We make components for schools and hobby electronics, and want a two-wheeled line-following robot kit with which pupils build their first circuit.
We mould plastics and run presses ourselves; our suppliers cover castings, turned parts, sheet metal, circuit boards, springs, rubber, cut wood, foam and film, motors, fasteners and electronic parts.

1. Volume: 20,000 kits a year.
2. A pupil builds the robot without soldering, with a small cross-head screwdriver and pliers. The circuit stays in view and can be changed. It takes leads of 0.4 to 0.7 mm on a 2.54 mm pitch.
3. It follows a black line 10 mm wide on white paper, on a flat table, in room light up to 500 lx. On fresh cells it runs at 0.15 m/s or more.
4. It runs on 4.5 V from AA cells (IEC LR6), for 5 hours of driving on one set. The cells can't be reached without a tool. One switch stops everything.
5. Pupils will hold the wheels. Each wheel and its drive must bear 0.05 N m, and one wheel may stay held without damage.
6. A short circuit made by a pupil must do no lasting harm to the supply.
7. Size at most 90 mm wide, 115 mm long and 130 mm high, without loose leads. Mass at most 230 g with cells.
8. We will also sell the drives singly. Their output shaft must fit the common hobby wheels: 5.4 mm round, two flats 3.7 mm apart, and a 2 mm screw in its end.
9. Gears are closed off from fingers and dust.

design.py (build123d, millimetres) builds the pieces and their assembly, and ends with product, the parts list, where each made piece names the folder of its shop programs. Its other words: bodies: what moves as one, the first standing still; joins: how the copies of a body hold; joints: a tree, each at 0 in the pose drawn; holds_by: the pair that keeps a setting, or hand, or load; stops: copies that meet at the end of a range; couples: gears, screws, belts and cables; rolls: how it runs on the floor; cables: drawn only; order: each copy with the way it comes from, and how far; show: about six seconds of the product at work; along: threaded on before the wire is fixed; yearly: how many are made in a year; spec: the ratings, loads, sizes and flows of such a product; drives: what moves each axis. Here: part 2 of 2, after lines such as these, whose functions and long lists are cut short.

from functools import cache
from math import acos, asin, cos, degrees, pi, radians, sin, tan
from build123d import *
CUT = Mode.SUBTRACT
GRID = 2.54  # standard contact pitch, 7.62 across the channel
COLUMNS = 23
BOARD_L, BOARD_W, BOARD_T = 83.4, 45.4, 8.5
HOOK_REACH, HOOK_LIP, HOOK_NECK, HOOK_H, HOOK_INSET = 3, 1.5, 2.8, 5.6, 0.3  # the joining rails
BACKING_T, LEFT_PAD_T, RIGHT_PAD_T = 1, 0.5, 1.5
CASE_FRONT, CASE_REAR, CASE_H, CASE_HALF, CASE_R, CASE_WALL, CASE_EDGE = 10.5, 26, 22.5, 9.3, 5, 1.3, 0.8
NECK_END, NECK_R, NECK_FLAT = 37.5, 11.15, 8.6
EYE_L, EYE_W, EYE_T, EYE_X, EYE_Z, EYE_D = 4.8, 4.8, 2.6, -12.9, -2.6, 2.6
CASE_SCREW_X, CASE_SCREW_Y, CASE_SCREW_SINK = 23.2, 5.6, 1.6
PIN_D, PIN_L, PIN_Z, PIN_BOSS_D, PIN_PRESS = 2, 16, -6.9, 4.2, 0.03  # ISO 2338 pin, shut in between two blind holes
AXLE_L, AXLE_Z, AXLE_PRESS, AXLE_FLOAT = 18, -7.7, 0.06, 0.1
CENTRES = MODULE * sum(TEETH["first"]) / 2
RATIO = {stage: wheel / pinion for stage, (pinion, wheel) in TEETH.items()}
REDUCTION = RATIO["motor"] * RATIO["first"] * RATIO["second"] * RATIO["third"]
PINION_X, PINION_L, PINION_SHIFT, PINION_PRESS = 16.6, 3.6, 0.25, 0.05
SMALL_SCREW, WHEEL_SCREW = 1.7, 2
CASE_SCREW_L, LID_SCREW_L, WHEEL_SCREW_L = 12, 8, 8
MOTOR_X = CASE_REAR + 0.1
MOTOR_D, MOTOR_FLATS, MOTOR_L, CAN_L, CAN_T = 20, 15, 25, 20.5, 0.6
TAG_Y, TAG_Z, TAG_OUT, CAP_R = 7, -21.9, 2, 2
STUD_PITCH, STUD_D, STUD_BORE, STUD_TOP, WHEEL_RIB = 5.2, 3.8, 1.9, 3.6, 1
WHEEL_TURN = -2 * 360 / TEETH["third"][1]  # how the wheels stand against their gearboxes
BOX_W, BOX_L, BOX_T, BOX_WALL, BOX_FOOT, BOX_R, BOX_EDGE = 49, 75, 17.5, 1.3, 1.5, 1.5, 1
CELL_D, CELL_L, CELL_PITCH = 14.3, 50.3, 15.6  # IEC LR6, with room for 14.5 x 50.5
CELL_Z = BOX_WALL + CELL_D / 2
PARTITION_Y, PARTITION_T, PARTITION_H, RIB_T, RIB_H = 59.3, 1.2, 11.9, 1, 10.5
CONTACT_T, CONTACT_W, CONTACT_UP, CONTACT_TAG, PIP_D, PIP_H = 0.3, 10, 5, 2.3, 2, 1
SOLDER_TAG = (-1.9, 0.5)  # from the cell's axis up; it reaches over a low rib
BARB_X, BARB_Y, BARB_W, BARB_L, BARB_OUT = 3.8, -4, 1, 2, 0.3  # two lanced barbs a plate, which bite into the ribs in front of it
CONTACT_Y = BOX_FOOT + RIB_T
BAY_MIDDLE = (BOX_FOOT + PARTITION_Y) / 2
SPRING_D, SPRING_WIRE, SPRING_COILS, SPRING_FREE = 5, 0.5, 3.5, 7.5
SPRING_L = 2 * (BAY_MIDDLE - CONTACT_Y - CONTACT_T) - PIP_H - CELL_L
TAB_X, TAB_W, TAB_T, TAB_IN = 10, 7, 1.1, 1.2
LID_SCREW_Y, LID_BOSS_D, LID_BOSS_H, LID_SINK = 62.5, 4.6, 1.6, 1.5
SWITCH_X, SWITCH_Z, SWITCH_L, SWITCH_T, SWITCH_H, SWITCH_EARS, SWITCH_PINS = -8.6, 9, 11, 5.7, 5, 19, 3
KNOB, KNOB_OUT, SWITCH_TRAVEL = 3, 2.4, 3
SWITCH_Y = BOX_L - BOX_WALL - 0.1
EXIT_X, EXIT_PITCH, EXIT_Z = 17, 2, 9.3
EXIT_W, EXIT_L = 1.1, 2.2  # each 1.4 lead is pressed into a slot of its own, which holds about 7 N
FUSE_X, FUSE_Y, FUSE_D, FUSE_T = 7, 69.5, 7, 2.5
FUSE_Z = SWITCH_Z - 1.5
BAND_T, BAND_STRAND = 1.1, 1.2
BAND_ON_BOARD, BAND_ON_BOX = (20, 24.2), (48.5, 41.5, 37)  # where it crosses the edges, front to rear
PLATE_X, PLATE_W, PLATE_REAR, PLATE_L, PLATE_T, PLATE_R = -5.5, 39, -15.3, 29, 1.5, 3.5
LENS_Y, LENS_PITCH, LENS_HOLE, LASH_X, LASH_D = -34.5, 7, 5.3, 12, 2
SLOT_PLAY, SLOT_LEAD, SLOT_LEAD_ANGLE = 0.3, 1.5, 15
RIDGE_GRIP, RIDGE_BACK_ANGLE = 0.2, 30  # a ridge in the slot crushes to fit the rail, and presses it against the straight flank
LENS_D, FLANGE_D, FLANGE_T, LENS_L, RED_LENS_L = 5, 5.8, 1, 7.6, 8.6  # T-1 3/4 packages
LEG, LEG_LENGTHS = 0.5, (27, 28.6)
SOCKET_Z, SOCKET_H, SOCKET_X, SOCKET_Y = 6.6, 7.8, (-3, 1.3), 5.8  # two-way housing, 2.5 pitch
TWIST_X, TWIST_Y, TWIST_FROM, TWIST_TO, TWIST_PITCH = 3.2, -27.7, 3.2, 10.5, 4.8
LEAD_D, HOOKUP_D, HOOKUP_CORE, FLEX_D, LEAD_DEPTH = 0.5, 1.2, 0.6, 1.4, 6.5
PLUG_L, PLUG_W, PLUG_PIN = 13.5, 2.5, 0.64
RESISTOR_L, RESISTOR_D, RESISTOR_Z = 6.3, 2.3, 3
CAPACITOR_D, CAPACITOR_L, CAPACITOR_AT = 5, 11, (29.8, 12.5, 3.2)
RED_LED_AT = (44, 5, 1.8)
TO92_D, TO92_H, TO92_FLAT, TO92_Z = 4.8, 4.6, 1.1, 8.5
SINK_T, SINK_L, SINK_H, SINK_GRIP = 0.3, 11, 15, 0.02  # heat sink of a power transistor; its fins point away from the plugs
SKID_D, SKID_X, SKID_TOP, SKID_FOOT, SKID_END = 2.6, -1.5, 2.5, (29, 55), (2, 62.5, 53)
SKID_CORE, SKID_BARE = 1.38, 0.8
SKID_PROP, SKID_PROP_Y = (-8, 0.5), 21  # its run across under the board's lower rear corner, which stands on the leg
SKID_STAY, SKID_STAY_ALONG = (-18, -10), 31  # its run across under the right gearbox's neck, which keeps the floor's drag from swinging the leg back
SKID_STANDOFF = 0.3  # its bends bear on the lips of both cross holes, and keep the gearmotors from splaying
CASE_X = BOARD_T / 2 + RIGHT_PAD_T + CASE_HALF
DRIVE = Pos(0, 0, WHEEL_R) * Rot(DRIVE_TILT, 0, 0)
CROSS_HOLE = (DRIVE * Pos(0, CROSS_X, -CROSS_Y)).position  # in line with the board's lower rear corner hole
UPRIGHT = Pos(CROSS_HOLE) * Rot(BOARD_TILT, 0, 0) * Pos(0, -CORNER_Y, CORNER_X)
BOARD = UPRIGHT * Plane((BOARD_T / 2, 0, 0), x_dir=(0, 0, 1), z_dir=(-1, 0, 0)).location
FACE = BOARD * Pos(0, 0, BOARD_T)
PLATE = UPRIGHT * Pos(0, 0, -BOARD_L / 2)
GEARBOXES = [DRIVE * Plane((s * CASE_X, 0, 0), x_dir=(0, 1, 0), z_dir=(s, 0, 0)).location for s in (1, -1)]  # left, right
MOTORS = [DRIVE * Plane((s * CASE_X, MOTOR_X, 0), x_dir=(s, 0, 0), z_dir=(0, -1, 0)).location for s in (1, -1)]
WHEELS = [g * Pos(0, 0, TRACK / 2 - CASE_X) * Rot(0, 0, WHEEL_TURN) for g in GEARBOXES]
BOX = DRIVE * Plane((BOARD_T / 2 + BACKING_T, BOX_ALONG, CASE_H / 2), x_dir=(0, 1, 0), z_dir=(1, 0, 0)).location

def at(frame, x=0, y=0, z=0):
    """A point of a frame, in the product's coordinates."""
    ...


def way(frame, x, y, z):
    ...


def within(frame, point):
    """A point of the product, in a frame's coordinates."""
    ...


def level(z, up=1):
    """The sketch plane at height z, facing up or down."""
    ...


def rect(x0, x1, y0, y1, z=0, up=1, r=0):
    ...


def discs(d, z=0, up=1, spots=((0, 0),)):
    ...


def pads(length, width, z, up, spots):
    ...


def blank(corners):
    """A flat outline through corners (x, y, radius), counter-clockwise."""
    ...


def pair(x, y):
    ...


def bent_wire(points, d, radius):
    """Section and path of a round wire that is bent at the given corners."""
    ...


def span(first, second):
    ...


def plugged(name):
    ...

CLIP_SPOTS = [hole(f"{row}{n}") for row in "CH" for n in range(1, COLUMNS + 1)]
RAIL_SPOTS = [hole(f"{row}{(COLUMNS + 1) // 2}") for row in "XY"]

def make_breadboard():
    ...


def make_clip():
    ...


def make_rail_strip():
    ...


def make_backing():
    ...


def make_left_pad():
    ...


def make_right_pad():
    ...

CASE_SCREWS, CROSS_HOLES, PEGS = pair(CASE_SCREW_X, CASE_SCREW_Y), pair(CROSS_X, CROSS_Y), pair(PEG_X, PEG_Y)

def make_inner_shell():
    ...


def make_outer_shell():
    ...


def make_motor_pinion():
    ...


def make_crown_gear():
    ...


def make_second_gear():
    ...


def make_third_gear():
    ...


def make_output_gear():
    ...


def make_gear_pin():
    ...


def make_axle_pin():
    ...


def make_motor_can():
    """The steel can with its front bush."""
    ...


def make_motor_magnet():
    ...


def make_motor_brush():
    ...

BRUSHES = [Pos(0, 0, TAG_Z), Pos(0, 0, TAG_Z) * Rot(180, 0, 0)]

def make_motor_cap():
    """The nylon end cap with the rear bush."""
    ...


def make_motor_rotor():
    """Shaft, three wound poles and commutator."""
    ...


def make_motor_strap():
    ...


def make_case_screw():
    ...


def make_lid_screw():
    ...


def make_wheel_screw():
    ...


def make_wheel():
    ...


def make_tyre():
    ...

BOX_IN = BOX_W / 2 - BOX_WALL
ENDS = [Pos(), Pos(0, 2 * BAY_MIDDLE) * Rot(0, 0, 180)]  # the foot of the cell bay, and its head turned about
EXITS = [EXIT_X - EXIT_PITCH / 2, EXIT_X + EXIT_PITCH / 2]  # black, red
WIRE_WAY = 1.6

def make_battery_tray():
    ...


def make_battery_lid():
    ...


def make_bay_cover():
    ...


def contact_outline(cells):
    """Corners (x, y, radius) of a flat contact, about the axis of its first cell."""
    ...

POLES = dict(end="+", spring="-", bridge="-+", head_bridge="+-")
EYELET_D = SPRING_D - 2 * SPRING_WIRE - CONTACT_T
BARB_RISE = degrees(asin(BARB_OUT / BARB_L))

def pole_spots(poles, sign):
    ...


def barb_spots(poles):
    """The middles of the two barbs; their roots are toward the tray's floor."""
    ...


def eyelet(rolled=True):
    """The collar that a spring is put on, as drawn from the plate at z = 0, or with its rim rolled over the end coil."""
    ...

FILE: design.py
def contact(poles, rolled=True):
    """A plate with an embossed pip for each plus button, an eyelet for each spring, and two barbs."""
    with BuildPart() as p:
        extrude(blank(contact_outline(len(poles))), CONTACT_T)
        for spot in pole_spots(poles, "+"):
            extrude(discs(PIP_D + 2 * PIP_H, CONTACT_T, 1, [spot]), PIP_H, taper=45)
            extrude(discs(PIP_D + 2 * PIP_H, 0, 1, [spot]), PIP_H, taper=45, mode=CUT)
        for spot in pole_spots(poles, "-"):
            extrude(discs(EYELET_D, 0, 1, [spot]), CONTACT_T, mode=CUT)
            with Locations((*spot, CONTACT_T)):
                add(eyelet(rolled))
        extrude(pads(BARB_W, BARB_L, 0, 1, barb_spots(poles)), CONTACT_T, mode=CUT)
        with Locations(*[Pos(x, y - BARB_L / 2, CONTACT_T / 2) * Rot(BARB_RISE, 0, 0) * Pos(0, -0.05) for x, y in barb_spots(poles)]):
            Box(BARB_W, BARB_L + 0.05, CONTACT_T, align=(Align.CENTER, Align.MIN, Align.CENTER))
    return p.part


@cache
def make_end_contact():
    return contact(POLES["end"])


@cache
def make_spring_contact():
    return contact(POLES["spring"])


@cache
def make_bridge_contact():
    return contact(POLES["bridge"])


@cache
def make_head_bridge_contact():
    return contact(POLES["head_bridge"])


@cache
def make_cell_spring():
    with BuildPart() as p:
        extrude(discs(SPRING_D), SPRING_L)
        extrude(discs(SPRING_D - 2 * SPRING_WIRE), SPRING_L, mode=CUT)
        add(eyelet(), mode=CUT)
    return p.part


@cache
def make_cell():
    with BuildPart() as p:
        extrude(discs(CELL_D), CELL_L - 1.2)
        fillet(p.edges().filter_by(GeomType.CIRCLE), 0.5)
        extrude(discs(5.1, CELL_L - 1.2), 1.2)
    return p.part


def on_contact(end, x, out=0):
    """On the axis of the trough at x, so far in front of the back of its contact; Z points at the cell."""
    return BOX * ENDS[end] * Plane((x, CONTACT_Y + out, CELL_Z), x_dir=(-1, 0, 0), z_dir=(0, 1, 0)).location


SWITCH = BOX * Plane((SWITCH_X, SWITCH_Y, SWITCH_Z), x_dir=(1, 0, 0), z_dir=(0, 1, 0)).location


@cache
def make_switch():
    """Slide switch with mounting ears; its front face at z = 0."""
    with BuildPart() as p:
        extrude(pads(SWITCH_L, SWITCH_T, 0, -1, [(0, 0)]), SWITCH_H)
        extrude(rect(-SWITCH_EARS / 2, SWITCH_EARS / 2, -SWITCH_T / 2, SWITCH_T / 2, 0, -1, r=0.8), 0.4)
        extrude(discs(2.2, 0, -1, [(s * (SWITCH_EARS / 2 - 2), 0) for s in (1, -1)]), 1, mode=CUT)
        extrude(pads(KNOB + SWITCH_TRAVEL, KNOB + 0.2, 0, -1, [(0, 0)]), 0.5, mode=CUT)
        extrude(pads(KNOB + SWITCH_TRAVEL + 3.4, KNOB + 1.4, -0.5, -1, [(0, 0)]), 2.2, mode=CUT)
        extrude(pads(0.8, 0.5, -SWITCH_H, -1, [(k * SWITCH_PINS, 0) for k in (-1, 0, 1)]), 3.5)
    return p.part


@cache
def make_switch_knob():
    top = BOX_L + KNOB_OUT - SWITCH_Y
    with BuildPart() as p:
        extrude(pads(KNOB + 3, KNOB + 1.2, -0.55, -1, [(0, 0)]), 2.1)
        extrude(pads(KNOB, KNOB, -0.55, 1, [(0, 0)]), top + 0.55)
        extrude(pads(0.3, KNOB, top, -1, [(k * 0.7, 0) for k in (-1.5, -0.5, 0.5, 1.5)]), 0.2, mode=CUT)
    return p.part


FUSE = BOX * Plane((FUSE_X, FUSE_Y, FUSE_Z), x_dir=(1, 0, 0), z_dir=(0, 1, 0)).location
FUSE_TAIL = FUSE_D / 2 + 1.5


@cache
def make_fuse():
    """A coated disc; one lead is bent round to the middle pin of the switch."""
    pin = within(FUSE, at(SWITCH, 0, -0.5, -SWITCH_H - 2.8))
    with BuildPart() as p:
        Cylinder(FUSE_D / 2, FUSE_T)
        fillet(p.edges().filter_by(GeomType.CIRCLE), FUSE_T / 2 - 0.2)
        sweep(*bent_wire([(-2, pin.Y, 0), (-FUSE_D / 2 - 0.8, pin.Y, 0), (-FUSE_D / 2 - 1.6, pin.Y, pin.Z + 0.5), (pin.X + 6, pin.Y, pin.Z + 0.5),
                          (pin.X + 4.5, pin.Y, pin.Z - 1.3), (pin.X + 1.5, pin.Y, pin.Z - 1.3), (pin.X - 0.3, pin.Y, pin.Z + 0.3)], LEAD_D, 0.6))
        with Locations((FUSE_TAIL / 2, 0, 0)):
            Cylinder(LEAD_D / 2, FUSE_TAIL, rotation=(0, 90, 0))
    return p.part


def band_corners():
    """The edges that the band is drawn round, in the upright frame: the centre and radius of each, and how far apart the two turns lie there."""
    board = lambda x, y, z: within(UPRIGHT, at(BOARD, x, y, z))
    box = lambda side, y, z: within(UPRIGHT, at(BOX, side * (BOX_W / 2 - BOX_EDGE), y, z))
    (front, rear), edge, r = BAND_ON_BOARD, BOARD_W / 2 + HOOK_REACH, 0.1
    return [(board(front, r - edge, BOARD_T - r), r, 1.3), (board(front + 0.4, r - edge, BOARD_T - HOOK_H + r), r, 1.3),
            (box(-1, BAND_ON_BOX[0], BOX_T - BOX_EDGE), BOX_EDGE, 0.9), (box(1, BAND_ON_BOX[1], BOX_T - BOX_EDGE), BOX_EDGE, 1.3),
            (box(1, BAND_ON_BOX[2], BOX_EDGE), BOX_EDGE + 0.1, 1), (board(rear + 0.4, edge - r, HOOK_H - r), r, 1.3), (board(rear - 0.3, BOARD_W / 2 - r, BOARD_T - r), r, 1)]


@cache
def make_rubber_band():
    """As it lies: twice round the board and the box."""
    corners, up = band_corners(), Vector(0, 0, 1)
    outward = []  # square to each straight run
    for (a, ra, _), (b, rb, _) in zip(corners, corners[1:] + corners[:1]):
        run = Vector(b.X - a.X, b.Y - a.Y)
        outward.append(run.normalized().rotate(Axis.Z, -degrees(acos((ra - rb) / run.length))))
    with BuildPart() as p:
        for turn in (0.5, -0.5):
            middle = lambda k, n: corners[k][0] + n * (corners[k][1] + BAND_T / 2) + up * turn * corners[k][2]
            section = lambda k, n: Plane(middle(k, n), x_dir=n, z_dir=up.cross(n)) * Face.make_rect(BAND_T, BAND_STRAND)
            for k, n in enumerate(outward):
                run = middle((k + 1) % len(corners), n) - middle(k, n)
                revolve(section(k, outward[k - 1]), Axis(corners[k][0], up), outward[k - 1].get_angle(n))
                extrude(section(k, n), run.length, dir=run.normalized())
    return p.part


# ================================================================ sensor plate

LENS_SPOTS = [(PLATE_X + k * LENS_PITCH, LENS_Y) for k in (1, 0, -1)]  # left sensor, lamp, right sensor
LASH_SPOTS = [(PLATE_X + s * LASH_X, LENS_Y) for s in (1, -1)]
SLOT_X, SLOT_W, SLOT_END = (HOOK_NECK - BOARD_T) / 2, HOOK_NECK + SLOT_PLAY, HOOK_INSET - BOARD_W / 2 + 0.05  # takes the board's lower rail; the kerf is set to hold it to 0.03


def slot_outline():
    """Corners of the slot: in along the flank with the ridge, which lies in the rail's groove, and out along the straight one."""
    straight = SLOT_X - HOOK_NECK / 2
    ridged, height = straight + SLOT_W, SLOT_PLAY + RIDGE_GRIP
    lead_in, back = tan(radians(SLOT_LEAD_ANGLE)), tan(radians(RIDGE_BACK_ANGLE))
    throat, flare = PLATE_REAR - SLOT_LEAD, SLOT_LEAD * lead_in
    crest = (throat + SLOT_END) / 2
    return [(ridged + flare, PLATE_REAR), (ridged, throat), (ridged, crest + height / lead_in), (ridged - height, crest), (ridged, crest - height / back),
            (ridged, SLOT_END), (straight, SLOT_END), (straight, throat), (straight - flare, PLATE_REAR)]


@cache
def make_sensor_plate():
    with BuildPart() as p:
        with BuildSketch():
            add(rect(PLATE_X - PLATE_W / 2, PLATE_X + PLATE_W / 2, PLATE_REAR - PLATE_L, PLATE_REAR, r=PLATE_R))
            Polygon(*slot_outline()[::-1], align=None, mode=CUT)
            add(discs(LENS_HOLE, 0, 1, LENS_SPOTS), mode=CUT)
            add(discs(LASH_D, 0, 1, LASH_SPOTS), mode=CUT)
        extrude(amount=PLATE_T)
    return p.part


def die_frame(depth):
    """Post, cup and chip of a lamp or sensor, cast into its lens."""
    with BuildSketch(Plane.YZ) as s:
        for y in (GRID / 2, -GRID / 2):
            with Locations((y, (FLANGE_T - depth) / 2)):
                Rectangle(LEG, depth + FLANGE_T)
        with Locations((0, 0.5 - depth)):
            Rectangle(GRID + LEG, 1)
    return s.sketch


def lens(length):
    """A 5 mm lens that points down from its flange at z = 0."""
    with BuildPart() as p:
        extrude(discs(FLANGE_D), FLANGE_T)
        extrude(discs(LENS_D, 0, -1), length - FLANGE_T - LENS_D / 2)
        with Locations((0, 0, FLANGE_T + LENS_D / 2 - length)):
            Sphere(LENS_D / 2)
        extrude(die_frame(3), LEG / 2, both=True, mode=CUT)
    return p.part


@cache
def make_clear_lens():
    return lens(LENS_L)


@cache
def make_lens_legs():
    with BuildPart() as p:
        extrude(die_frame(3), LEG / 2, both=True)
        for y, length in zip((-GRID / 2, GRID / 2), LEG_LENGTHS):
            extrude(pads(LEG, LEG, FLANGE_T, 1, [(0, y)]), length)
            extrude(pads(LEG, 0.9, FLANGE_T + 3.4, 1, [(0, y)]), 1.2)
    return p.part


SOCKET_WIRE_X = -1.2


@cache
def make_socket():
    """Two-way crimp housing with its contacts; the legs pass through beside the wires."""
    x0, x1 = SOCKET_X
    with BuildPart() as p:
        extrude(rect(x0, x1, -SOCKET_Y / 2, SOCKET_Y / 2), SOCKET_H)
        extrude(rect(x0 - 0.7, x1, -SOCKET_Y / 2 - 0.9, SOCKET_Y / 2 + 0.9, SOCKET_H, -1), 0.8)
        extrude(pads(1.4, 0.7, SOCKET_H, -1, pair(x1, SOCKET_Y / 2 - 0.9)), SOCKET_H - 1.5)
        extrude(pads(0.6, 1.2, 1, 1, pair(x1, GRID / 2 - 0.4)), 2.2, mode=CUT)
        extrude(pads(2.9, 1.9, SOCKET_H, -1, pair(-0.8, GRID / 2)), 2.5, mode=CUT)
        extrude(pads(LEG - 0.02, LEG - 0.02, 0, 1, pair(0, GRID / 2)), SOCKET_H, mode=CUT)
    return p.part


@cache
def make_lashing_wire():
    """Over the flanges, down through the plate, round its edges and back on top."""
    r = HOOKUP_D / 2
    over, under, edge = FLANGE_T + r, -PLATE_T - r, PLATE_W / 2 + r + 0.25
    half = [(LASH_X - 0.2, 0, over), (LASH_X, 0, under - 0.2), (edge, 0, under), (edge, 0.2, r + 0.3), (LASH_X - 1, 1.6, r + 0.5)]
    with BuildPart() as p:
        sweep(*bent_wire([(-x, y, z) for x, y, z in half[::-1]] + half, HOOKUP_D, 1))
    return p.part


def tie_strand(side):
    """From the middle of the board out through a gearbox eye, round the board's front edge and up into the twist."""
    drive = lambda x, along, up: within(PLATE, at(DRIVE, side * x, along, up))
    through, eye = -CASE_FRONT - HOOKUP_D / 2 - 0.1, CASE_X + EYE_Z
    points = [drive(6, through, 0.9), drive(eye - 2, EYE_X + 0.2, 0.2), drive(eye + 1.9, EYE_X - 0.2, 0.1),
              drive(eye + 3.2, EYE_X - 1.8, 0.2), drive(eye + 2.6, EYE_X - 3.8, 0.7), Vector(side * (eye - 1), -24.2, 2.1)]
    front = -BOARD_W / 2 - HOOK_REACH - HOOKUP_D / 2 - 0.05
    points += [Vector(5.2, front - 0.3, 1.8)] if side > 0 else [Vector(-4.5, front - 0.1, 1.8), Vector(-1.5, front - 0.7, 1.7), Vector(1.3, front - 1.7, 1.9)]
    steps = round(8 * (TWIST_TO - TWIST_FROM) / TWIST_PITCH)
    for k in range(steps + 1):
        a, r = radians(45 * k + (90 if side < 0 else 270)), HOOKUP_D / 2 + 0.12
        points.append(Vector(TWIST_X - r * cos(a), TWIST_Y - r * sin(a), TWIST_FROM + k * TWIST_PITCH / 8))
    return points


@cache
def make_tie_wire():
    with BuildPart() as p:
        sweep(*bent_wire(tie_strand(1)[::-1] + tie_strand(-1), HOOKUP_D, 1.2))
    return p.part


@cache
def make_skid_wire():
    """Down the board's rear edge, through both gearboxes and the board, back under the right neck and the board's corner, along the floor as the tail skid, and up."""
    edge, side = BOARD_W / 2 + HOOK_REACH + SKID_D / 2, CASE_X + CASE_HALF + SKID_D / 2 + SKID_STANDOFF
    y, z = CROSS_HOLE.Y, CROSS_HOLE.Z
    top = at(UPRIGHT, SKID_X, edge, SKID_TOP)
    stay = [at(DRIVE, x, SKID_STAY_ALONG, -NECK_R - SKID_D / 2) for x in SKID_STAY]
    prop = [at(UPRIGHT, x, SKID_PROP_Y, -BOARD_L / 2 - HOOK_REACH - SKID_D / 2) for x in SKID_PROP]  # the board stands on this run
    points = [top, at(UPRIGHT, SKID_X, edge, -BOARD_L / 2 - 1.5), (side, y + 0.5, z - 8), (side, y, z), (-side, y, z), (-side, y + 0.5, z - 8), *stay, *prop,
              (SLOT_X, SKID_FOOT[0], SKID_D / 2), (SKID_X, SKID_FOOT[1], SKID_D / 2), (0, SKID_END[1], 11), SKID_END]  # below the motors
    with BuildPart() as p:
        sweep(*bent_wire(points, SKID_D, 2.2))
        for end, before in ((points[0], points[1]), (points[-1], points[-2])):  # the core stands out at both ends
            with BuildSketch(Plane(end, z_dir=Vector(end) - Vector(before))):
                Circle(SKID_CORE / 2)
            extrude(amount=SKID_BARE)
    return p.part


# ================================================================ parts on the board: origin on the face, at their first contact

@cache
def make_plug():
    """Single-pin plug, 0.64 square."""
    with BuildPart() as p:
        extrude(pads(PLUG_W, PLUG_W, 0, 1, [(0, 0)]), PLUG_L)
        extrude(pads(1.8, 1.8, PLUG_L, -1, [(0, 0)]), 2, mode=CUT)
        extrude(pads(1.3, 0.7, 3.5, 1, [(0, PLUG_W / 2)]), 1.6, mode=CUT)
        extrude(pads(PLUG_PIN, PLUG_PIN, 0, -1, [(0, 0)]), LEAD_DEPTH - 0.5)
        extrude(pads(PLUG_PIN, PLUG_PIN, 0.5 - LEAD_DEPTH, -1, [(0, 0)]), 0.5, taper=25)
    return p.part


def staple(corners, height):
    """The way of a lead from one contact over the given corners into another."""
    return [(*corners[0], -LEAD_DEPTH), *[(*c, height) for c in corners], (*corners[-1], -LEAD_DEPTH)]


def link(first, second):
    end = span(first, second)
    with BuildPart() as p:
        sweep(*bent_wire(staple([(0, 0), end], 1.6), HOOKUP_CORE, 1))
        sweep(*bent_wire([(0, 0, 0.1), (0, 0, 1.6), (*end, 1.6), (*end, 0.1)], HOOKUP_D, 1))
    return p.part


@cache
def make_rail_link():
    return link("J21", "Y21")


@cache
def make_channel_link():
    return link("D22", "F22")


@cache
def make_resistor():
    with BuildPart() as p:
        Cylinder(RESISTOR_D / 2 - 0.2, RESISTOR_L - 1, rotation=(90, 0, 0))
        with Locations(*pair(0, RESISTOR_L / 2 - 0.9)):
            Cylinder(RESISTOR_D / 2, 1.8, rotation=(90, 0, 0))
        fillet(p.edges().filter_by(GeomType.CIRCLE).filter_by(lambda e: abs(e.arc_center.Y) > RESISTOR_L / 2 - 0.1), 0.7)
        Cylinder(LEAD_D / 2, RESISTOR_L, rotation=(90, 0, 0), mode=CUT)
    return p.part


def resistor_leads(first, second, straight):
    """Straight across the board for so many pitches, then to the second contact."""
    with BuildPart() as p:
        sweep(*bent_wire(staple([(0, 0), (0, -straight * GRID), span(first, second)], RESISTOR_Z), LEAD_D, 1.2))
    return p.part


@cache
def make_base_resistor_leads():
    return resistor_leads("X16", "I18", 12)


@cache
def make_lamp_resistor_leads():
    return resistor_leads("X7", "F5", 6)


@cache
def make_led_resistor_leads():
    return resistor_leads("X20", "E23", 6)


def to92_frame():
    return pads(GRID + LEAD_D, LEAD_D, TO92_Z, 1, [(0, 0)]), 2.5


@cache
def make_transistor():
    """TO-92 case over its middle leg, the flat toward -Y."""
    with BuildPart() as p:
        with BuildSketch(level(TO92_Z)):
            Circle(TO92_D / 2)
            with Locations((0, -TO92_FLAT - TO92_D / 2)):
                Rectangle(TO92_D, TO92_D, mode=CUT)
        extrude(amount=TO92_H)
        extrude(*to92_frame(), mode=CUT)
    return p.part


def transistor_legs(spread):
    """Three legs so many pitches apart, the base in the middle."""
    with BuildPart() as p:
        extrude(*to92_frame())
        extrude(discs(0.45, -LEAD_DEPTH), LEAD_DEPTH + TO92_Z)
        for s in (1, -1):
            sweep(*bent_wire([(s * spread * GRID, 0, -LEAD_DEPTH), (s * spread * GRID, 0, 2), (s * GRID / 2, 0, TO92_Z - 1.2), (s * GRID / 2, 0, TO92_Z + 0.2)], 0.45, 1))
    return p.part


@cache
def make_power_transistor_legs():
    return transistor_legs(2)


@cache
def make_driver_transistor_legs():
    return transistor_legs(1)


def sink_outline(out, mouth):
    """The U of the heat sink round a TO-92 case: its inside, or so far out from it."""
    flat, top, end = SINK_GRIP - TO92_FLAT, TO92_D / 2 - SINK_GRIP, TO92_D / 2 + 0.05
    return blank([(mouth, flat - out, 0.1), (end + out, flat - out, 0.3 + out), (end + out, top + out, 2.2 + out), (mouth, top + out, 0.1)])


@cache
def make_heat_sink():
    """A strip bent round the case, with two fins toward -X; its foot at z = 0."""
    with BuildPart() as p:
        extrude(sink_outline(SINK_T, -SINK_L), SINK_H)
        extrude(sink_outline(0, -SINK_L - 1), SINK_H, mode=CUT)
    return p.part


RED_LED = FACE * Plane(RED_LED_AT, x_dir=(0, 0, 1), z_dir=(-1, 0, 0)).location


@cache
def make_red_lens():
    return lens(RED_LENS_L)


@cache
def make_red_led_legs():
    with BuildPart() as p:
        extrude(die_frame(3), LEG / 2, both=True)
        for s, contact_name in ((1, "D23"), (-1, "G22")):
            end = within(RED_LED, at(plugged(contact_name)))
            sweep(*bent_wire([(0, s * GRID / 2, FLANGE_T - 0.2), (0, s * GRID / 2, 4), (0, end.Y, 13), (0, end.Y, end.Z), (end.X - LEAD_DEPTH, end.Y, end.Z)], 0.45, 1))
    return p.part


CAPACITOR = FACE * Plane(CAPACITOR_AT, x_dir=(0, 0, -1), z_dir=(1, 0, 0)).location


@cache
def make_capacitor():
    with BuildPart() as p:
        extrude(discs(CAPACITOR_D), CAPACITOR_L)
        fillet(p.edges().filter_by(GeomType.CIRCLE), 0.5)
        with Locations((0, 0, 1.8)):
            Torus(CAPACITOR_D / 2 + 0.25, 0.5, mode=CUT)
        extrude(discs(CAPACITOR_D - 1.6, CAPACITOR_L, -1), 0.15, mode=CUT)
        extrude(pads(LEAD_D, 2.6, 0, 1, [(0, 0)]), 2, mode=CUT)
    return p.part


@cache
def make_capacitor_legs():
    with BuildPart() as p:
        extrude(pads(LEAD_D, 2.6, 0, 1, [(0, 0)]), 2)
        for s, contact_name in ((1, "X22"), (-1, "C22")):
            end = within(CAPACITOR, at(plugged(contact_name)))
            sweep(*bent_wire([(0, s, 0.2), (0, s, end.Z), (0, end.Y, end.Z), (end.X + LEAD_DEPTH, end.Y, end.Z)], 0.45, 1))
    return p.part


# The circuit. Rail X is plus and rail Y minus; rows A to E of a column are joined, and so are rows F to J.
PLUGS = dict(battery_plus="X23", battery_minus="Y23",
             right_motor_red="X17", right_motor_black="G17", right_sensor_red="J18", right_sensor_black="Y19",
             left_motor_black="X9", left_motor_red="G9", left_sensor_red="J10", left_sensor_black="Y11",
             lamp_red="J5", lamp_black="Y5")
POWER_TRANSISTORS, DRIVER_TRANSISTORS = ("H19", "H11"), ("F18", "F10")  # at their bases
BASE_RESISTORS, RAIL_LINKS = ("X16", "X8"), ("J22", "J21", "J13")
NOSE = [PLATE * Pos(*spot) for spot in LENS_SPOTS]

if __name__ == "__main__":
    assembly = Compound(children=[
        BOARD * make_breadboard(),  # Breadboard-1
        *[BOARD * Pos(*spot) * Rot(0, 0, 90) * make_clip() for spot in CLIP_SPOTS],  # Clip

        *[BOARD * Pos(*spot) * make_rail_strip() for spot in RAIL_SPOTS],  # Rail strip
        BOARD * Pos(0, 0, -BACKING_T) * make_backing(),  # Backing-1
        GEARBOXES[0] * Pos(0, 0, -CASE_HALF - LEFT_PAD_T) * make_left_pad(),  # Left pad-1
        GEARBOXES[1] * Pos(0, 0, -CASE_HALF - RIGHT_PAD_T) * make_right_pad(),  # Right pad-1
        *[g * make_inner_shell() for g in GEARBOXES],  # Inner shell
        *[g * make_outer_shell() for g in GEARBOXES],  # Outer shell
        *[g * Pos(CENTRES, 0, PIN_Z) * make_gear_pin() for g in GEARBOXES],  # Gear pin
        *[g * Pos(0, 0, AXLE_Z) * make_axle_pin() for g in GEARBOXES],  # Axle pin
        *[g * Pos(CENTRES, 0) * make_crown_gear() for g in GEARBOXES],  # Crown gear
        *[g * make_second_gear() for g in GEARBOXES],  # Second gear
        *[g * Pos(CENTRES, 0) * make_third_gear() for g in GEARBOXES],  # Third gear
        *[g * Rot(0, 0, WHEEL_TURN) * make_output_gear() for g in GEARBOXES],  # Output gear
        *[g * Pos(*spot, CASE_HALF - CASE_SCREW_SINK) * make_case_screw() for g in GEARBOXES for spot in CASE_SCREWS],  # Case screw
        *[m * make_motor_can() for m in MOTORS],  # Motor can
        *[m * Rot(0, 0, turn) * make_motor_magnet() for m in MOTORS for turn in (0, 180)],  # Motor magnet
        *[m * make_motor_cap() for m in MOTORS],  # Motor end cap
        *[m * place * make_motor_brush() for m in MOTORS for place in BRUSHES],  # Motor brush
        *[m * make_motor_rotor() for m in MOTORS],  # Motor rotor
        *[m * Pos(0, 0, MOTOR_X - PINION_X - PINION_L) * make_motor_pinion() for m in MOTORS],  # Motor pinion
        *[g * make_motor_strap() for g in GEARBOXES],  # Motor strap
        *[w * make_wheel() for w in WHEELS],  # Wheel
        *[w * make_tyre() for w in WHEELS],  # Tyre
        *[w * Pos(0, 0, STUD_TOP) * make_wheel_screw() for w in WHEELS],  # Wheel screw
        BOX * make_battery_tray(),  # Battery tray-1
        BOX * make_battery_lid(),  # Battery lid-1
        BOX * Pos(0, 0, PARTITION_H) * make_bay_cover(),  # Bay cover-1
        BOX * Pos(0, LID_SCREW_Y, BOX_T - LID_SINK) * make_lid_screw(),  # Lid screw-1
        on_contact(0, CELL_PITCH) * make_end_contact(),  # End contact-1
        on_contact(1, CELL_PITCH) * make_spring_contact(),  # Spring contact-1
        on_contact(0, 0) * make_bridge_contact(),  # Bridge contact-1
        on_contact(1, 0) * make_head_bridge_contact(),  # Head bridge contact-1
        *[on_contact(end, x, CONTACT_T) * make_cell_spring() for end, x in ((1, CELL_PITCH), (0, 0), (1, -CELL_PITCH))],  # Cell spring
        *[on_contact(end, x, CONTACT_T + SPRING_L) * make_cell() for end, x in ((1, CELL_PITCH), (0, 0), (1, -CELL_PITCH))],  # Cell
        SWITCH * make_switch(),  # Switch-1
        SWITCH * Pos(-SWITCH_TRAVEL / 2, 0) * make_switch_knob(),  # Switch knob-1
        FUSE * make_fuse(),  # Fuse-1
        UPRIGHT * make_rubber_band(),  # Rubber band-1
        PLATE * Pos(0, 0, -PLATE_T) * make_sensor_plate(),  # Sensor plate-1
        *[n * make_clear_lens() for n in NOSE[::2]],  # Sensor
        *[n * make_lens_legs() for n in NOSE[::2]],  # Sensor legs
        NOSE[1] * make_clear_lens(),  # Lamp-1
        NOSE[1] * Rot(0, 0, 180) * make_lens_legs(),  # Lamp legs-1
        *[n * Pos(0, 0, SOCKET_Z) * make_socket() for n in NOSE],  # Socket
        NOSE[1] * make_lashing_wire(),  # Lashing wire-1
        PLATE * make_tie_wire(),  # Tie wire-1
        Pos() * make_skid_wire(),  # Skid wire-1
        *[plugged(name) * make_plug() for name in PLUGS.values()],  # Plug
        *[plugged(name) * make_rail_link() for name in RAIL_LINKS],  # Rail link
        plugged("D22") * make_channel_link(),  # Channel link-1
        *[plugged(name) * Pos(0, -14, RESISTOR_Z) * make_resistor() for name in BASE_RESISTORS],  # Base resistor
        *[plugged(name) * make_base_resistor_leads() for name in BASE_RESISTORS],  # Base resistor leads
        plugged("X7") * Pos(0, -9, RESISTOR_Z) * make_resistor(),  # Lamp resistor-1
        plugged("X7") * make_lamp_resistor_leads(),  # Lamp resistor leads-1
        plugged("X20") * Pos(0, -7, RESISTOR_Z) * make_resistor(),  # LED resistor-1
        plugged("X20") * make_led_resistor_leads(),  # LED resistor leads-1
        *[plugged(name) * Rot(0, 0, 180) * make_transistor() for name in POWER_TRANSISTORS],  # Power transistor
        *[plugged(name) * make_power_transistor_legs() for name in POWER_TRANSISTORS],  # Power transistor legs
        *[plugged(name) * Rot(0, 0, 180) * Pos(0, 0, TO92_Z) * make_heat_sink() for name in POWER_TRANSISTORS],  # Heat sink
        *[plugged(name) * make_transistor() for name in DRIVER_TRANSISTORS],  # Driver transistor
        *[plugged(name) * make_driver_transistor_legs() for name in DRIVER_TRANSISTORS],  # Driver transistor legs
        RED_LED * make_red_lens(),  # Red LED-1
        RED_LED * make_red_led_legs(),  # Red LED legs-1
        CAPACITOR * make_capacitor(),  # Capacitor-1
        CAPACITOR * make_capacitor_legs(),  # Capacitor legs-1
    ])


# ================================================================ the product

def lead(colour, start, points, end):
    """A loose lead from one (place, direction) through points in the air to another."""
    stops = [start[0], *[Vector(p) for p in points], end[0]]
    ways = [start[1], *[((b - m).normalized() + (m - a).normalized()).normalized() for a, m, b in zip(stops, stops[1:], stops[2:])], end[1]]
    return {"d": FLEX_D, "finish": colour, "through": [["chassis", [round(c, 2) for c in p], [round(c, 3) for c in w]] for p, w in zip(stops, ways)]}


def into_plug(name):
    frame = plugged(PLUGS[name])
    return at(frame, z=PLUG_L - 2), way(frame, 0, 0, -1)


def behind_plug(name, gap=0.6):
    return at(plugged(PLUGS[name]), z=PLUG_L + gap)


def nose_lead(colour, place, y, points, plug):
    start = at(NOSE[place], SOCKET_WIRE_X, y * GRID / 2, SOCKET_Z + SOCKET_H - 2.5), way(PLATE, 0, 0, 1)
    return lead(colour, start, [start[0] + start[1] * 6, *points, behind_plug(plug)], into_plug(plug))


def motor_lead(colour, side, y, points, plug):
    tag = at(MOTORS[side], -MOTOR_FLATS / 2 - TAG_OUT, y * TAG_Y, TAG_Z), way(MOTORS[side], -1, 0, 0)
    return lead(colour, tag, [*points, behind_plug(plug)], into_plug(plug))


RED, BLACK = "#ee3a24 plastic", "black plastic"
WAY_X, WAY_Z = BOX_IN - WIRE_WAY / 2 - 0.05, BOX_WALL + 1  # where the leads lie in the box
SOLDER_Z = CELL_Z + sum(SOLDER_TAG) / 2
in_box = lambda *points: [at(BOX, *p) for p in points]
through_exit = lambda k: [(EXITS[k], y, EXIT_Z + FLEX_D / 2 + 0.2) for y in (BOX_L - EXIT_L, BOX_L, BOX_L + 1)]

# Supply: three AA cells, 4.5 V behind 1.1 ohm with the fuse; 0.22 A on paper, 0.35 A at the rated torque, 0.6 A with both motors stalled.
#   Plus contact - red lead - rail X. Minus contact - switch - fuse - black lead - rail Y. The switch stops everything.
#   The fuse is for a short on the board (4 A). 100 uF and the red LED with 1 k lie across the rails.
#   So does the infrared lamp, with 100 ohm: 30 mA on fresh cells, and still 18 mA at 1.1 V a cell.
# Right motor (11 ohm, 0.06 A free): rail X to column 17. Left motor: rail X to column 9, leads swapped.
#   Each driver is a complementary pair that works as a follower. A PNP 2N3906 (E-B-C in columns 17-18-19, or 9-10-11) feeds the base
#   of a 1.5 A NPN SS8050 (C-B-E in 17-19-21, or 9-11-13, its emitter linked to rail Y). 10 k from rail X hold the pair off.
#   The pair drops 0.85 V and drives forward only, so the robot runs at 0.23 m/s at most. It is also the freewheel path:
#   a motor's kick turns it on again 0.7 V above rail X, even with its sensor unplugged.
#   A held wheel draws 0.3 A, and may stay held: 1 W in the motor and 0.26 W in the SS8050, or 0.42 W (53 K bare, 28 K with its heat sink) with its sensor half lit.
# Right sensor: column 18 to rail Y, for the right motor. Left sensor: column 10 to rail Y, for the left motor.
#   A motor gets its sensor's current x 10 k, less 0.65 V: it stands under 0.15 mA, and has all of the rail from 0.4 mA.
#   The sensors straddle the 10 mm line. White paper gives 0.35 mA or more, and both wheels run; room light only adds to that.
#   Over the line a sensor gives 0.09 mA (0.13 in 500 lx): its wheel stops, and the robot swings back. At 1.1 V a cell these are 0.21 and 0.05.
# A pull on a lead draws its plug out at about 0.5 N; the slots of the battery box keep it from the fuse and the contacts.
CABLES = [
    lead(RED, (at(BOX, WAY_X, CONTACT_Y + CONTACT_T, SOLDER_Z), way(BOX, 0, 0.4, -1)),
         [*in_box((WAY_X, 4.4, 4), (WAY_X, 8, WAY_Z), (WAY_X, 30, WAY_Z), (WAY_X, 55, WAY_Z), (WAY_X, 61, WAY_Z), (19.6, 65, 5.5), (EXITS[1], 69, 9.5), *through_exit(1)),
          (8, 3, 118), (2.5, 6.5, 116.5), (-2, 13, 111), (-8, 18, 104.5), (-16, 21, 96.5), (-21, 20, 88.5), behind_plug("battery_plus")], into_plug("battery_plus")),
    lead(BLACK, (at(FUSE, FUSE_TAIL), way(BOX, 1, 0, 0.4)),
         [*in_box((EXITS[0] - 0.6, 70.5, 9.5), *through_exit(0)), (11, -1.5, 118), (5.5, -7, 115), (1, -12, 106), (-5.5, -15, 99), (-16, -17.5, 89.5), (-21.5, -19.5, 83.5), behind_plug("battery_minus")],
         into_plug("battery_minus")),
    lead(BLACK, (at(BOX, -WAY_X, 2 * BAY_MIDDLE - CONTACT_Y, SOLDER_Z), way(BOX, 0, 1, 0)), in_box((-WAY_X, 61, SOLDER_Z), (-18, 63.2, 8)),
         (at(SWITCH, -SWITCH_PINS - 0.4, 0, -SWITCH_H - 2.8), way(BOX, 1, 0, 0.3))),
    motor_lead(RED, 1, -1, [(-2.8, 42, 47.5), (-3.5, 43.5, 51.5), (-9, 43, 55), (-18, 37, 64), (-23.5, 29, 69), (-24, 22.5, 70.5)], "right_motor_red"),
    motor_lead(BLACK, 1, 1, [(-2.4, 44.5, 35.5), (-1.5, 38, 44), (-1.5, 35.5, 51), (-4.5, 34, 56.5), (-12, 27, 62), (-20, 12, 66), (-24, -1, 66.5)], "right_motor_black"),
    motor_lead(BLACK, 0, 1, [(3.2, 43.5, 44.5), (3, 50.5, 40.5), (0, 56, 38.5), (-3.5, 59.5, 41.5), (-6, 62, 47), (-13, 57, 58), (-17, 47, 61), (-21, 34, 58), (-24, 26, 52)], "left_motor_black"),
    motor_lead(RED, 0, -1, [(1.8, 47.2, 35.5), (0, 48, 44), (-1.5, 48, 51), (-7, 46, 55.5), (-13, 42.5, 56.5), (-21, 35, 54), (-27, 26, 50), (-28, 15, 46), (-27, 3, 45)], "left_motor_red"),
    nose_lead(RED, 2, -1, [(-15, -31, 37), (-19, -34, 50), (-21, -32, 56), (-23, -28, 62), (-23.5, -23, 68), (-23.5, -17, 70)], "right_sensor_red"),
    nose_lead(BLACK, 2, 1, [(-16.5, -24, 38), (-17, -24, 45), (-18, -28.5, 52), (-18.5, -35, 61), (-20, -31, 68), (-22, -23.5, 71.5)], "right_sensor_black"),
    nose_lead(RED, 1, -1, [(-7.5, -31.5, 37), (-12, -28.5, 47), (-17, -27, 54), (-21, -20, 55), (-24.5, -14, 49), (-24, -10.5, 42)], "lamp_red"),
    nose_lead(BLACK, 1, 1, [(-8.5, -28.5, 37), (-12, -26, 46.5), (-17, -25, 52.5), (-22, -18, 52), (-23, -12.5, 46), (-26, -12, 40), (-24, -14, 35)], "lamp_black"),
    nose_lead(RED, 0, -1, [(-1, -30.5, 38), (-7, -31.5, 50), (-12, -32, 54.5), (-18, -28, 57.5), (-21.5, -18, 57.5), (-23, -12.5, 53.5)], "left_sensor_red"),
    nose_lead(BLACK, 0, 1, [(0.3, -25.5, 35), (-3, -27, 45), (-7, -29, 50), (-13, -30, 53), (-20, -30.5, 57.5), (-23.5, -25, 60), (-24, -20, 56)], "left_sensor_black"),
]

YELLOW, PALE, WHITE, TIN = "#ffc400 plastic", "#fbe75a plastic", "#f4f2ea plastic", "nickel"
MOTOR = "DC motor 130, 4.5 V 1 W, 8000 rpm, 11 ohm, 0.4 A stalled, knurled shaft"
STALL_TORQUE = 0.05  # N m at the wheel
SWITCH_NAME = "slide switch SPDT 3 A with mounting ears"


def made(folder, material, finish, **more):
    return {"folder": folder, "material": material, "finish": finish, **more}


def bought(name, material, finish, grams, **more):
    return {"bought": name, "material": material, "finish": finish, "grams": grams, **more}


def leaded(piece, legs, name, finish, grams):
    """A leaded part: its case, and the tinned lead frame that is cast into it."""
    return {piece: bought(name, "epoxy", finish, grams), f"{piece} {legs}": bought(name, "copper", TIN, 0.08)}


def copies(name, count):
    return [f"{name}-{k + 1}" for k in range(count)]


def put(names, frame=None, towards=(0, 0, 1), travel=25, **more):
    step = {"put": [names] if isinstance(names, str) else names, **more}
    return {**step, "from": list(way(frame, *towards)), "travel": travel} if frame else step


def clip_at(name):
    """The copy of the clip or rail strip under a contact."""
    row, column = name[0], int(name[1:])
    return f"Rail strip-{'XY'.index(row) + 1}" if row in "XY" else f"Clip-{column + COLUMNS * (row > 'E')}"


def neighbours(name, spread):
    return [f"{name[0]}{int(name[1:]) + k * spread}" for k in (1, 0, -1)]


PLUGGED = {**{f"Plug-{k + 1}": [name] for k, name in enumerate(PLUGS.values())},
           **{f"Rail link-{k + 1}": [name, "Y" + name[1:]] for k, name in enumerate(RAIL_LINKS)},
           **{f"Power transistor legs-{k + 1}": neighbours(name, 2) for k, name in enumerate(POWER_TRANSISTORS)},
           **{f"Driver transistor legs-{k + 1}": neighbours(name, 1) for k, name in enumerate(DRIVER_TRANSISTORS)},
           "Channel link-1": ["D22", "F22"], "Base resistor leads-1": ["X16", "I18"], "Base resistor leads-2": ["X8", "I10"],
           "Lamp resistor leads-1": ["X7", "F5"], "LED resistor leads-1": ["X20", "E23"], "Red LED legs-1": ["D23", "G22"], "Capacitor legs-1": ["X22", "C22"]}
OPTICS = [("Sensor-1", "Sensor legs-1"), ("Lamp-1", "Lamp legs-1"), ("Sensor-2", "Sensor legs-2")]
SPRUNG = [("Cell spring-1", "Spring contact-1"), ("Cell spring-2", "Bridge contact-1"), ("Cell spring-3", "Head bridge contact-1")]
SIDES = list(zip(("left", "right"), (1, 2), GEARBOXES, MOTORS))


def two(name, n):
    return [f"{name}-{2 * n - 1}", f"{name}-{2 * n}"]


def gearmotor_steps(side, n, g, m):
    motor = [f"Motor can-{n}", *two("Motor magnet", n), f"Motor end cap-{n}", *two("Motor brush", n), f"Motor rotor-{n}"]
    return [put(f"Inner shell-{n}"), put([f"Gear pin-{n}", f"Axle pin-{n}"], g), put(f"Crown gear-{n}", g),
            {"group": f"{side} motor", "steps": [put(motor), put(f"Motor pinion-{n}", m, travel=10)]}, put(f"@{side} motor", g),
            put(f"Second gear-{n}", g), put(f"Third gear-{n}", g), put(f"Output gear-{n}", g), put(f"Outer shell-{n}", g),
            put(two("Case screw", n), g), put(f"Motor strap-{n}", g, (1, 0, 0), 30)]


def hinge(name, frame, x=0):
    return {"name": name, "type": "hinge", "on": "chassis", "moves": name, "at": list(at(frame, x)), "axis": list(way(frame, 0, 0, 1))}


product = {
    "name": "Line-following robot kit",
    "yearly": 20000,
    "pieces": {
        "Breadboard": made("breadboard", "ABS", YELLOW),
        "Clip": made("clip", "phosphor bronze", TIN, flexible=True),
        "Rail strip": made("rail_strip", "phosphor bronze", TIN, flexible=True),
        "Backing": made("backing", "foam", "#f2f2f2 plastic"),
        "Left pad": made("left_pad", "foam", "#f8efa8 plastic"),
        "Right pad": made("right_pad", "foam", "#f8efa8 plastic"),
        "Inner shell": made("inner_shell", "ABS", PALE),
        "Outer shell": made("outer_shell", "ABS", PALE),
        "Motor pinion": made("motor_pinion", "acetal (POM)", WHITE),
        "Crown gear": made("crown_gear", "PA6", WHITE),
        "Second gear": made("second_gear", "acetal (POM)", WHITE),
        "Third gear": made("third_gear", "PA6", WHITE),
        "Output gear": made("output_gear", "acetal (POM)", WHITE),
        "Motor strap": made("motor_strap", "PP", "clear", flexible=True),
        "Wheel": made("wheel", "ABS", "#ffd60a plastic"),
        "Tyre": made("tyre", "rubber NBR", "black rubber"),
        "Battery tray": made("battery_tray", "PC", "clear"),
        "Battery lid": made("battery_lid", "PC", "clear"),
        "Bay cover": made("bay_cover", "PC", "clear"),
        "End contact": made("end_contact", "steel DC01", TIN),
        "Spring contact": made("spring_contact", "steel DC01", TIN, set=True),
        "Bridge contact": made("bridge_contact", "steel DC01", TIN, set=True),
        "Head bridge contact": made("head_bridge_contact", "steel DC01", TIN, set=True),
        "Cell spring": made("cell_spring", "spring steel", TIN),
        "Sensor plate": made("sensor_plate", "plywood", "maple"),
        "Heat sink": made("heat_sink", "phosphor bronze", TIN),
        "Gear pin": {"bought": f"ISO2338 {PIN_D}x{PIN_L}"},
        "Axle pin": {"bought": f"ISO2338 {PIN_D}x{AXLE_L}"},
        "Case screw": {"bought": f"TAPPING {SMALL_SCREW}x{CASE_SCREW_L}"},
        "Lid screw": {"bought": f"TAPPING {SMALL_SCREW}x{LID_SCREW_L}"},
        "Wheel screw": {"bought": f"TAPPING {WHEEL_SCREW}x{WHEEL_SCREW_L}"},
        "Cell": {"bought": "CELL AA", "finish": "#f0dcae paint", "grams": 23},
        "Motor can": bought(MOTOR, "steel", "zinc steel", 6.5),
        "Motor magnet": bought(MOTOR, "ferrite", "dark grey paint", 2),
        "Motor end cap": bought(MOTOR, "PA6", WHITE, 0.8),
        "Motor brush": bought(MOTOR, "phosphor bronze", "brass", 0.05),
        "Motor rotor": bought(MOTOR, "steel", "copper", 6),
        "Switch": bought(SWITCH_NAME, "steel", "zinc steel", 0.9),
        "Switch knob": bought(SWITCH_NAME, "PA6", BLACK, 0.1),
        "Fuse": bought("resettable PTC fuse 0.5 A, trips at 1 A, 60 V", "epoxy", "#e8b020 plastic", 0.3),
        "Rubber band": bought("rubber band 80 x 1.2 mm", "rubber NR", "#f0708f plastic", 0.4),
        "Socket": bought("two-way crimp socket, 2.5 mm pitch", "PA6", "white plastic", 0.25),
        "Plug": bought("single-pin crimp plug, 0.64 mm", "PA6", BLACK, 0.15),
        "Lashing wire": bought("insulated solid copper wire 0.6 mm", "copper", RED, 0.25),
        "Tie wire": bought("insulated solid copper wire 0.6 mm, 100 long", "copper", RED, 0.35),
        "Skid wire": bought("insulated solid copper wire H07V-U 1.5 mm2, 2.6 to 2.8 across", "copper", "#3fa98a plastic", 4.8),
        "Rail link": bought("breadboard wire link 5 mm", "copper", RED, 0.05),
        "Channel link": bought("breadboard wire link 10 mm", "copper", RED, 0.07),
        **leaded("Sensor", "legs", "NPN phototransistor 5 mm, clear, 40 degree view, 3 mA at 1 mW/cm2", "clear", 0.18),
        **leaded("Lamp", "legs", "infrared LED 5 mm, clear, 940 nm, 60 degree beam, 1.25 V 50 mA", "clear", 0.18),
        **leaded("Red LED", "legs", "red LED 5 mm, 2 V 20 mA", "#f0401c plastic", 0.2),
        **leaded("Base resistor", "leads", "resistor 10 k 0.25 W", "#dcc28c paint", 0.08),
        **leaded("Lamp resistor", "leads", "resistor 100 ohm 0.25 W", "#dcc28c paint", 0.08),
        **leaded("LED resistor", "leads", "resistor 1 k 0.25 W", "#dcc28c paint", 0.08),
        **leaded("Power transistor", "legs", "NPN transistor SS8050D 1.5 A, TO-92, legs spread", BLACK, 0.12),
        **leaded("Driver transistor", "legs", "PNP transistor 2N3906 200 mA, TO-92", BLACK, 0.12),
        **leaded("Capacitor", "legs", "electrolytic capacitor 100 uF 16 V", "#1c6650 plastic", 0.35),
    },
    "bodies": {
        "chassis": ["Breadboard-1"],
        "switch": ["Switch knob-1"],
        **{f"{side} {body}": [f"{piece}-{n}" for piece in pieces] for side, n, g, m in SIDES for body, pieces in (
            ("wheel", ("Output gear", "Axle pin", "Wheel", "Tyre", "Wheel screw")), ("third gear", ("Third gear",)), ("second gear", ("Second gear",)),
            ("crown gear", ("Crown gear",)), ("rotor", ("Motor rotor", "Motor pinion")))},
    },
    "joins": [
        # the foam is self-adhesive
        ["Backing-1", "Breadboard-1", "glue"], ["Left pad-1", "Backing-1", "glue"], ["Left pad-1", "Inner shell-1", "glue"],
        ["Right pad-1", "Breadboard-1", "glue"], ["Right pad-1", "Inner shell-2", "glue"],
        *[join for side, n, g, m in SIDES for join in (
            [f"Gear pin-{n}", f"Inner shell-{n}", "press"],  # a light push fit that only centres it; blind holes keep it in
            [f"Axle pin-{n}", f"Output gear-{n}", "press"],  # it carries no torque, and is shut in between two blind holes
            [f"Motor pinion-{n}", f"Motor rotor-{n}", "press"],
            [f"Inner shell-{n}", f"Motor strap-{n}", "snap"], [f"Outer shell-{n}", f"Motor strap-{n}", "snap"],
            [f"Tyre-{n}", f"Wheel-{n}", "snap"])],  # the tyre is stretched into its groove
        ["Bay cover-1", "Battery tray-1", "glue"], ["Fuse-1", "Switch-1", "solder"],  # the fuse resets itself, so the bay stays shut
        *[[plate, spring, "stake"] for spring, plate in SPRUNG],  # the eyelet's rim is rolled over the end coil
        *[[plate, "Battery tray-1", "press"] for plate in ["End contact-1", *dict(SPRUNG).values()]],  # by their barbs
        ["Rubber band-1", "Breadboard-1", "tie"], ["Rubber band-1", "Battery lid-1", "tie"],  # it holds by its stretch, with no knot
        ["Sensor plate-1", "Breadboard-1", "press"], ["Lashing wire-1", "Sensor plate-1", "tie"],
        ["Tie wire-1", "Breadboard-1", "tie"], ["Skid wire-1", "Breadboard-1", "tie"],  # lashing and skid wire are threaded and bent over
        *[[f"Socket-{k + 1}", legs, "press"] for k, (_, legs) in enumerate(OPTICS)],  # spring contacts in the socket grip the legs
        *[[f"Heat sink-{k}", f"Power transistor-{k}", "press"] for k in (1, 2)],  # it grips the case by its spring
        *[[copy, clip_at(name), "clamp"] for copy, names in PLUGGED.items() for name in names],
    ],
    "joints": [
        *[joint for side, n, g, m in SIDES for joint in (
            hinge(f"{side} wheel", g), hinge(f"{side} third gear", g, CENTRES), hinge(f"{side} second gear", g),
            hinge(f"{side} crown gear", g, CENTRES), hinge(f"{side} rotor", m))],
        {"name": "switch", "type": "slide", "on": "chassis", "moves": "switch", "at": list(at(SWITCH)), "axis": list(way(SWITCH, 1, 0, 0)),
         "range": [0, SWITCH_TRAVEL], "holds_by": ["Switch knob-1", "Switch-1"]},  # on at 0
    ],
    "stops": [{"joint": "switch", "at": end, "between": ["Switch knob-1", "Switch-1"]} for end in (0, SWITCH_TRAVEL)],
    "couples": [{"follows": f"{side} {follows}", "drive": f"{side} {drive}", "ratio": ratio, "between": [f"{first}-{n}", f"{second}-{n}"]}
                for side, n, g, m in SIDES for follows, drive, ratio, first, second in (
                    ("third gear", "wheel", -RATIO["third"], "Third gear", "Output gear"), ("second gear", "third gear", -RATIO["second"], "Second gear", "Third gear"),
                    ("crown gear", "second gear", -RATIO["first"], "Crown gear", "Second gear"), ("rotor", "crown gear", -RATIO["motor"], "Motor pinion", "Crown gear"))],
    # The gearmotor at 4.5 V: 8000 rpm, and 1.5 mN m at stall, through 47.25 to 1 at 70%. Behind its driver it gives 120 rpm and 0.035 N m
    "drives": [{"joint": f"{side} wheel", "by": [f"Motor can-{n}", f"Motor rotor-{n}"], "rated": 0.015, "peak": STALL_TORQUE, "speed": round(8000 * 6 / REDUCTION), "brake": False}
               for side, n, g, m in SIDES],
    "rolls": {"along": [0, -1, 0], "wheels": [["left wheel", "Tyre-1"], ["right wheel", "Tyre-2"]]},  # the skid wire slides behind
    "cables": CABLES,
    "order": [
        put("Breadboard-1"),
        put(copies("Clip", len(CLIP_SPOTS)) + copies("Rail strip", 2), BOARD, (0, 0, -1), 12),
        put("Backing-1", BOARD, (0, 0, -1), 10),
        put(copies("Rail link", 3) + ["Channel link-1"], BOARD),
        *[put([legs.replace(" legs", "").replace(" leads", ""), legs], BOARD) for legs in PLUGGED if " le" in legs and not legs.startswith("LED resistor")],
        put(copies("Heat sink", 2), BOARD),
        put("Left pad-1", GEARBOXES[0], travel=10), put("Right pad-1", GEARBOXES[1], travel=10),
        *[step for side, n, g, m in SIDES for step in (
            {"group": f"{side} gearmotor", "steps": gearmotor_steps(side, n, g, m)}, put(f"@{side} gearmotor", g, travel=30))],
        put("Skid wire-1", in_place="threaded"),
        {"group": "nose", "steps": [put("Sensor plate-1"), *[put(list(part), PLATE, travel=15) for part in OPTICS],
                                    put("Lashing wire-1", in_place="threaded"), put(copies("Socket", 3), PLATE, travel=24)]},
        put("@nose", PLATE, (0, -1, 0), 25),
        put("Tie wire-1", in_place="tied"),
        {"group": "battery box", "steps": [
            put("Battery tray-1"),
            put("End contact-1", BOX),
            *[step for spring, plate in SPRUNG for step in (
                {"group": plate, "steps": [put(plate), put(spring, BOX, (0, 1 if spring.endswith("2") else -1, 0), 8)]}, put(f"@{plate}", BOX))],
            put(["Switch-1", "Switch knob-1"], BOX), put("Fuse-1", BOX), put("Bay cover-1", BOX),
            put(copies("Cell", 3), BOX),
            put("Battery lid-1", path=[list(way(BOX, 0, 1, 0) * (TAB_IN + 0.1)), list(way(BOX, 0, 0, 1) * 15)]),
            put("Lid screw-1", BOX)]},
        put("@battery box", BOX, (0, 1, 0), 80),
        put("Rubber band-1", in_place="wound"),  # a closed ring, doubled and stretched over while the upper power transistor is drawn out, as it runs under a leg of it
        put(["LED resistor-1", "LED resistor leads-1"], BOARD),  # it bridges the band
        put(copies("Plug", len(PLUGS)), BOARD),
        *[step for side, n, g, m in SIDES for step in (
            {"group": f"{side} wheel", "steps": [put(f"Wheel-{n}"), put(f"Tyre-{n}", g, travel=10)]}, put(f"@{side} wheel", g, travel=15), put(f"Wheel screw-{n}", g, travel=15))],
    ],
    "show": [{"move": {"switch": SWITCH_TRAVEL}, "seconds": 0.4}, {"move": {"switch": 0}, "seconds": 0.4}, {"light": True, "seconds": 0.4},
             {"move": {"roll": 120}, "seconds": 2}, {"move": {"left wheel": 180}, "seconds": 0.8}, {"move": {"right wheel": -180}, "seconds": 0.8},
             {"move": {"roll": 220}, "seconds": 1.6}],
    "spec": {"size": [76, 101, 118], "grams": 207, "volts": 4.5, "watts": 1.6, "run_hours": 5,
             "loads": [{"joint": f"{side} wheel", "newton_metres": STALL_TORQUE} for side, n, g, m in SIDES]},
}
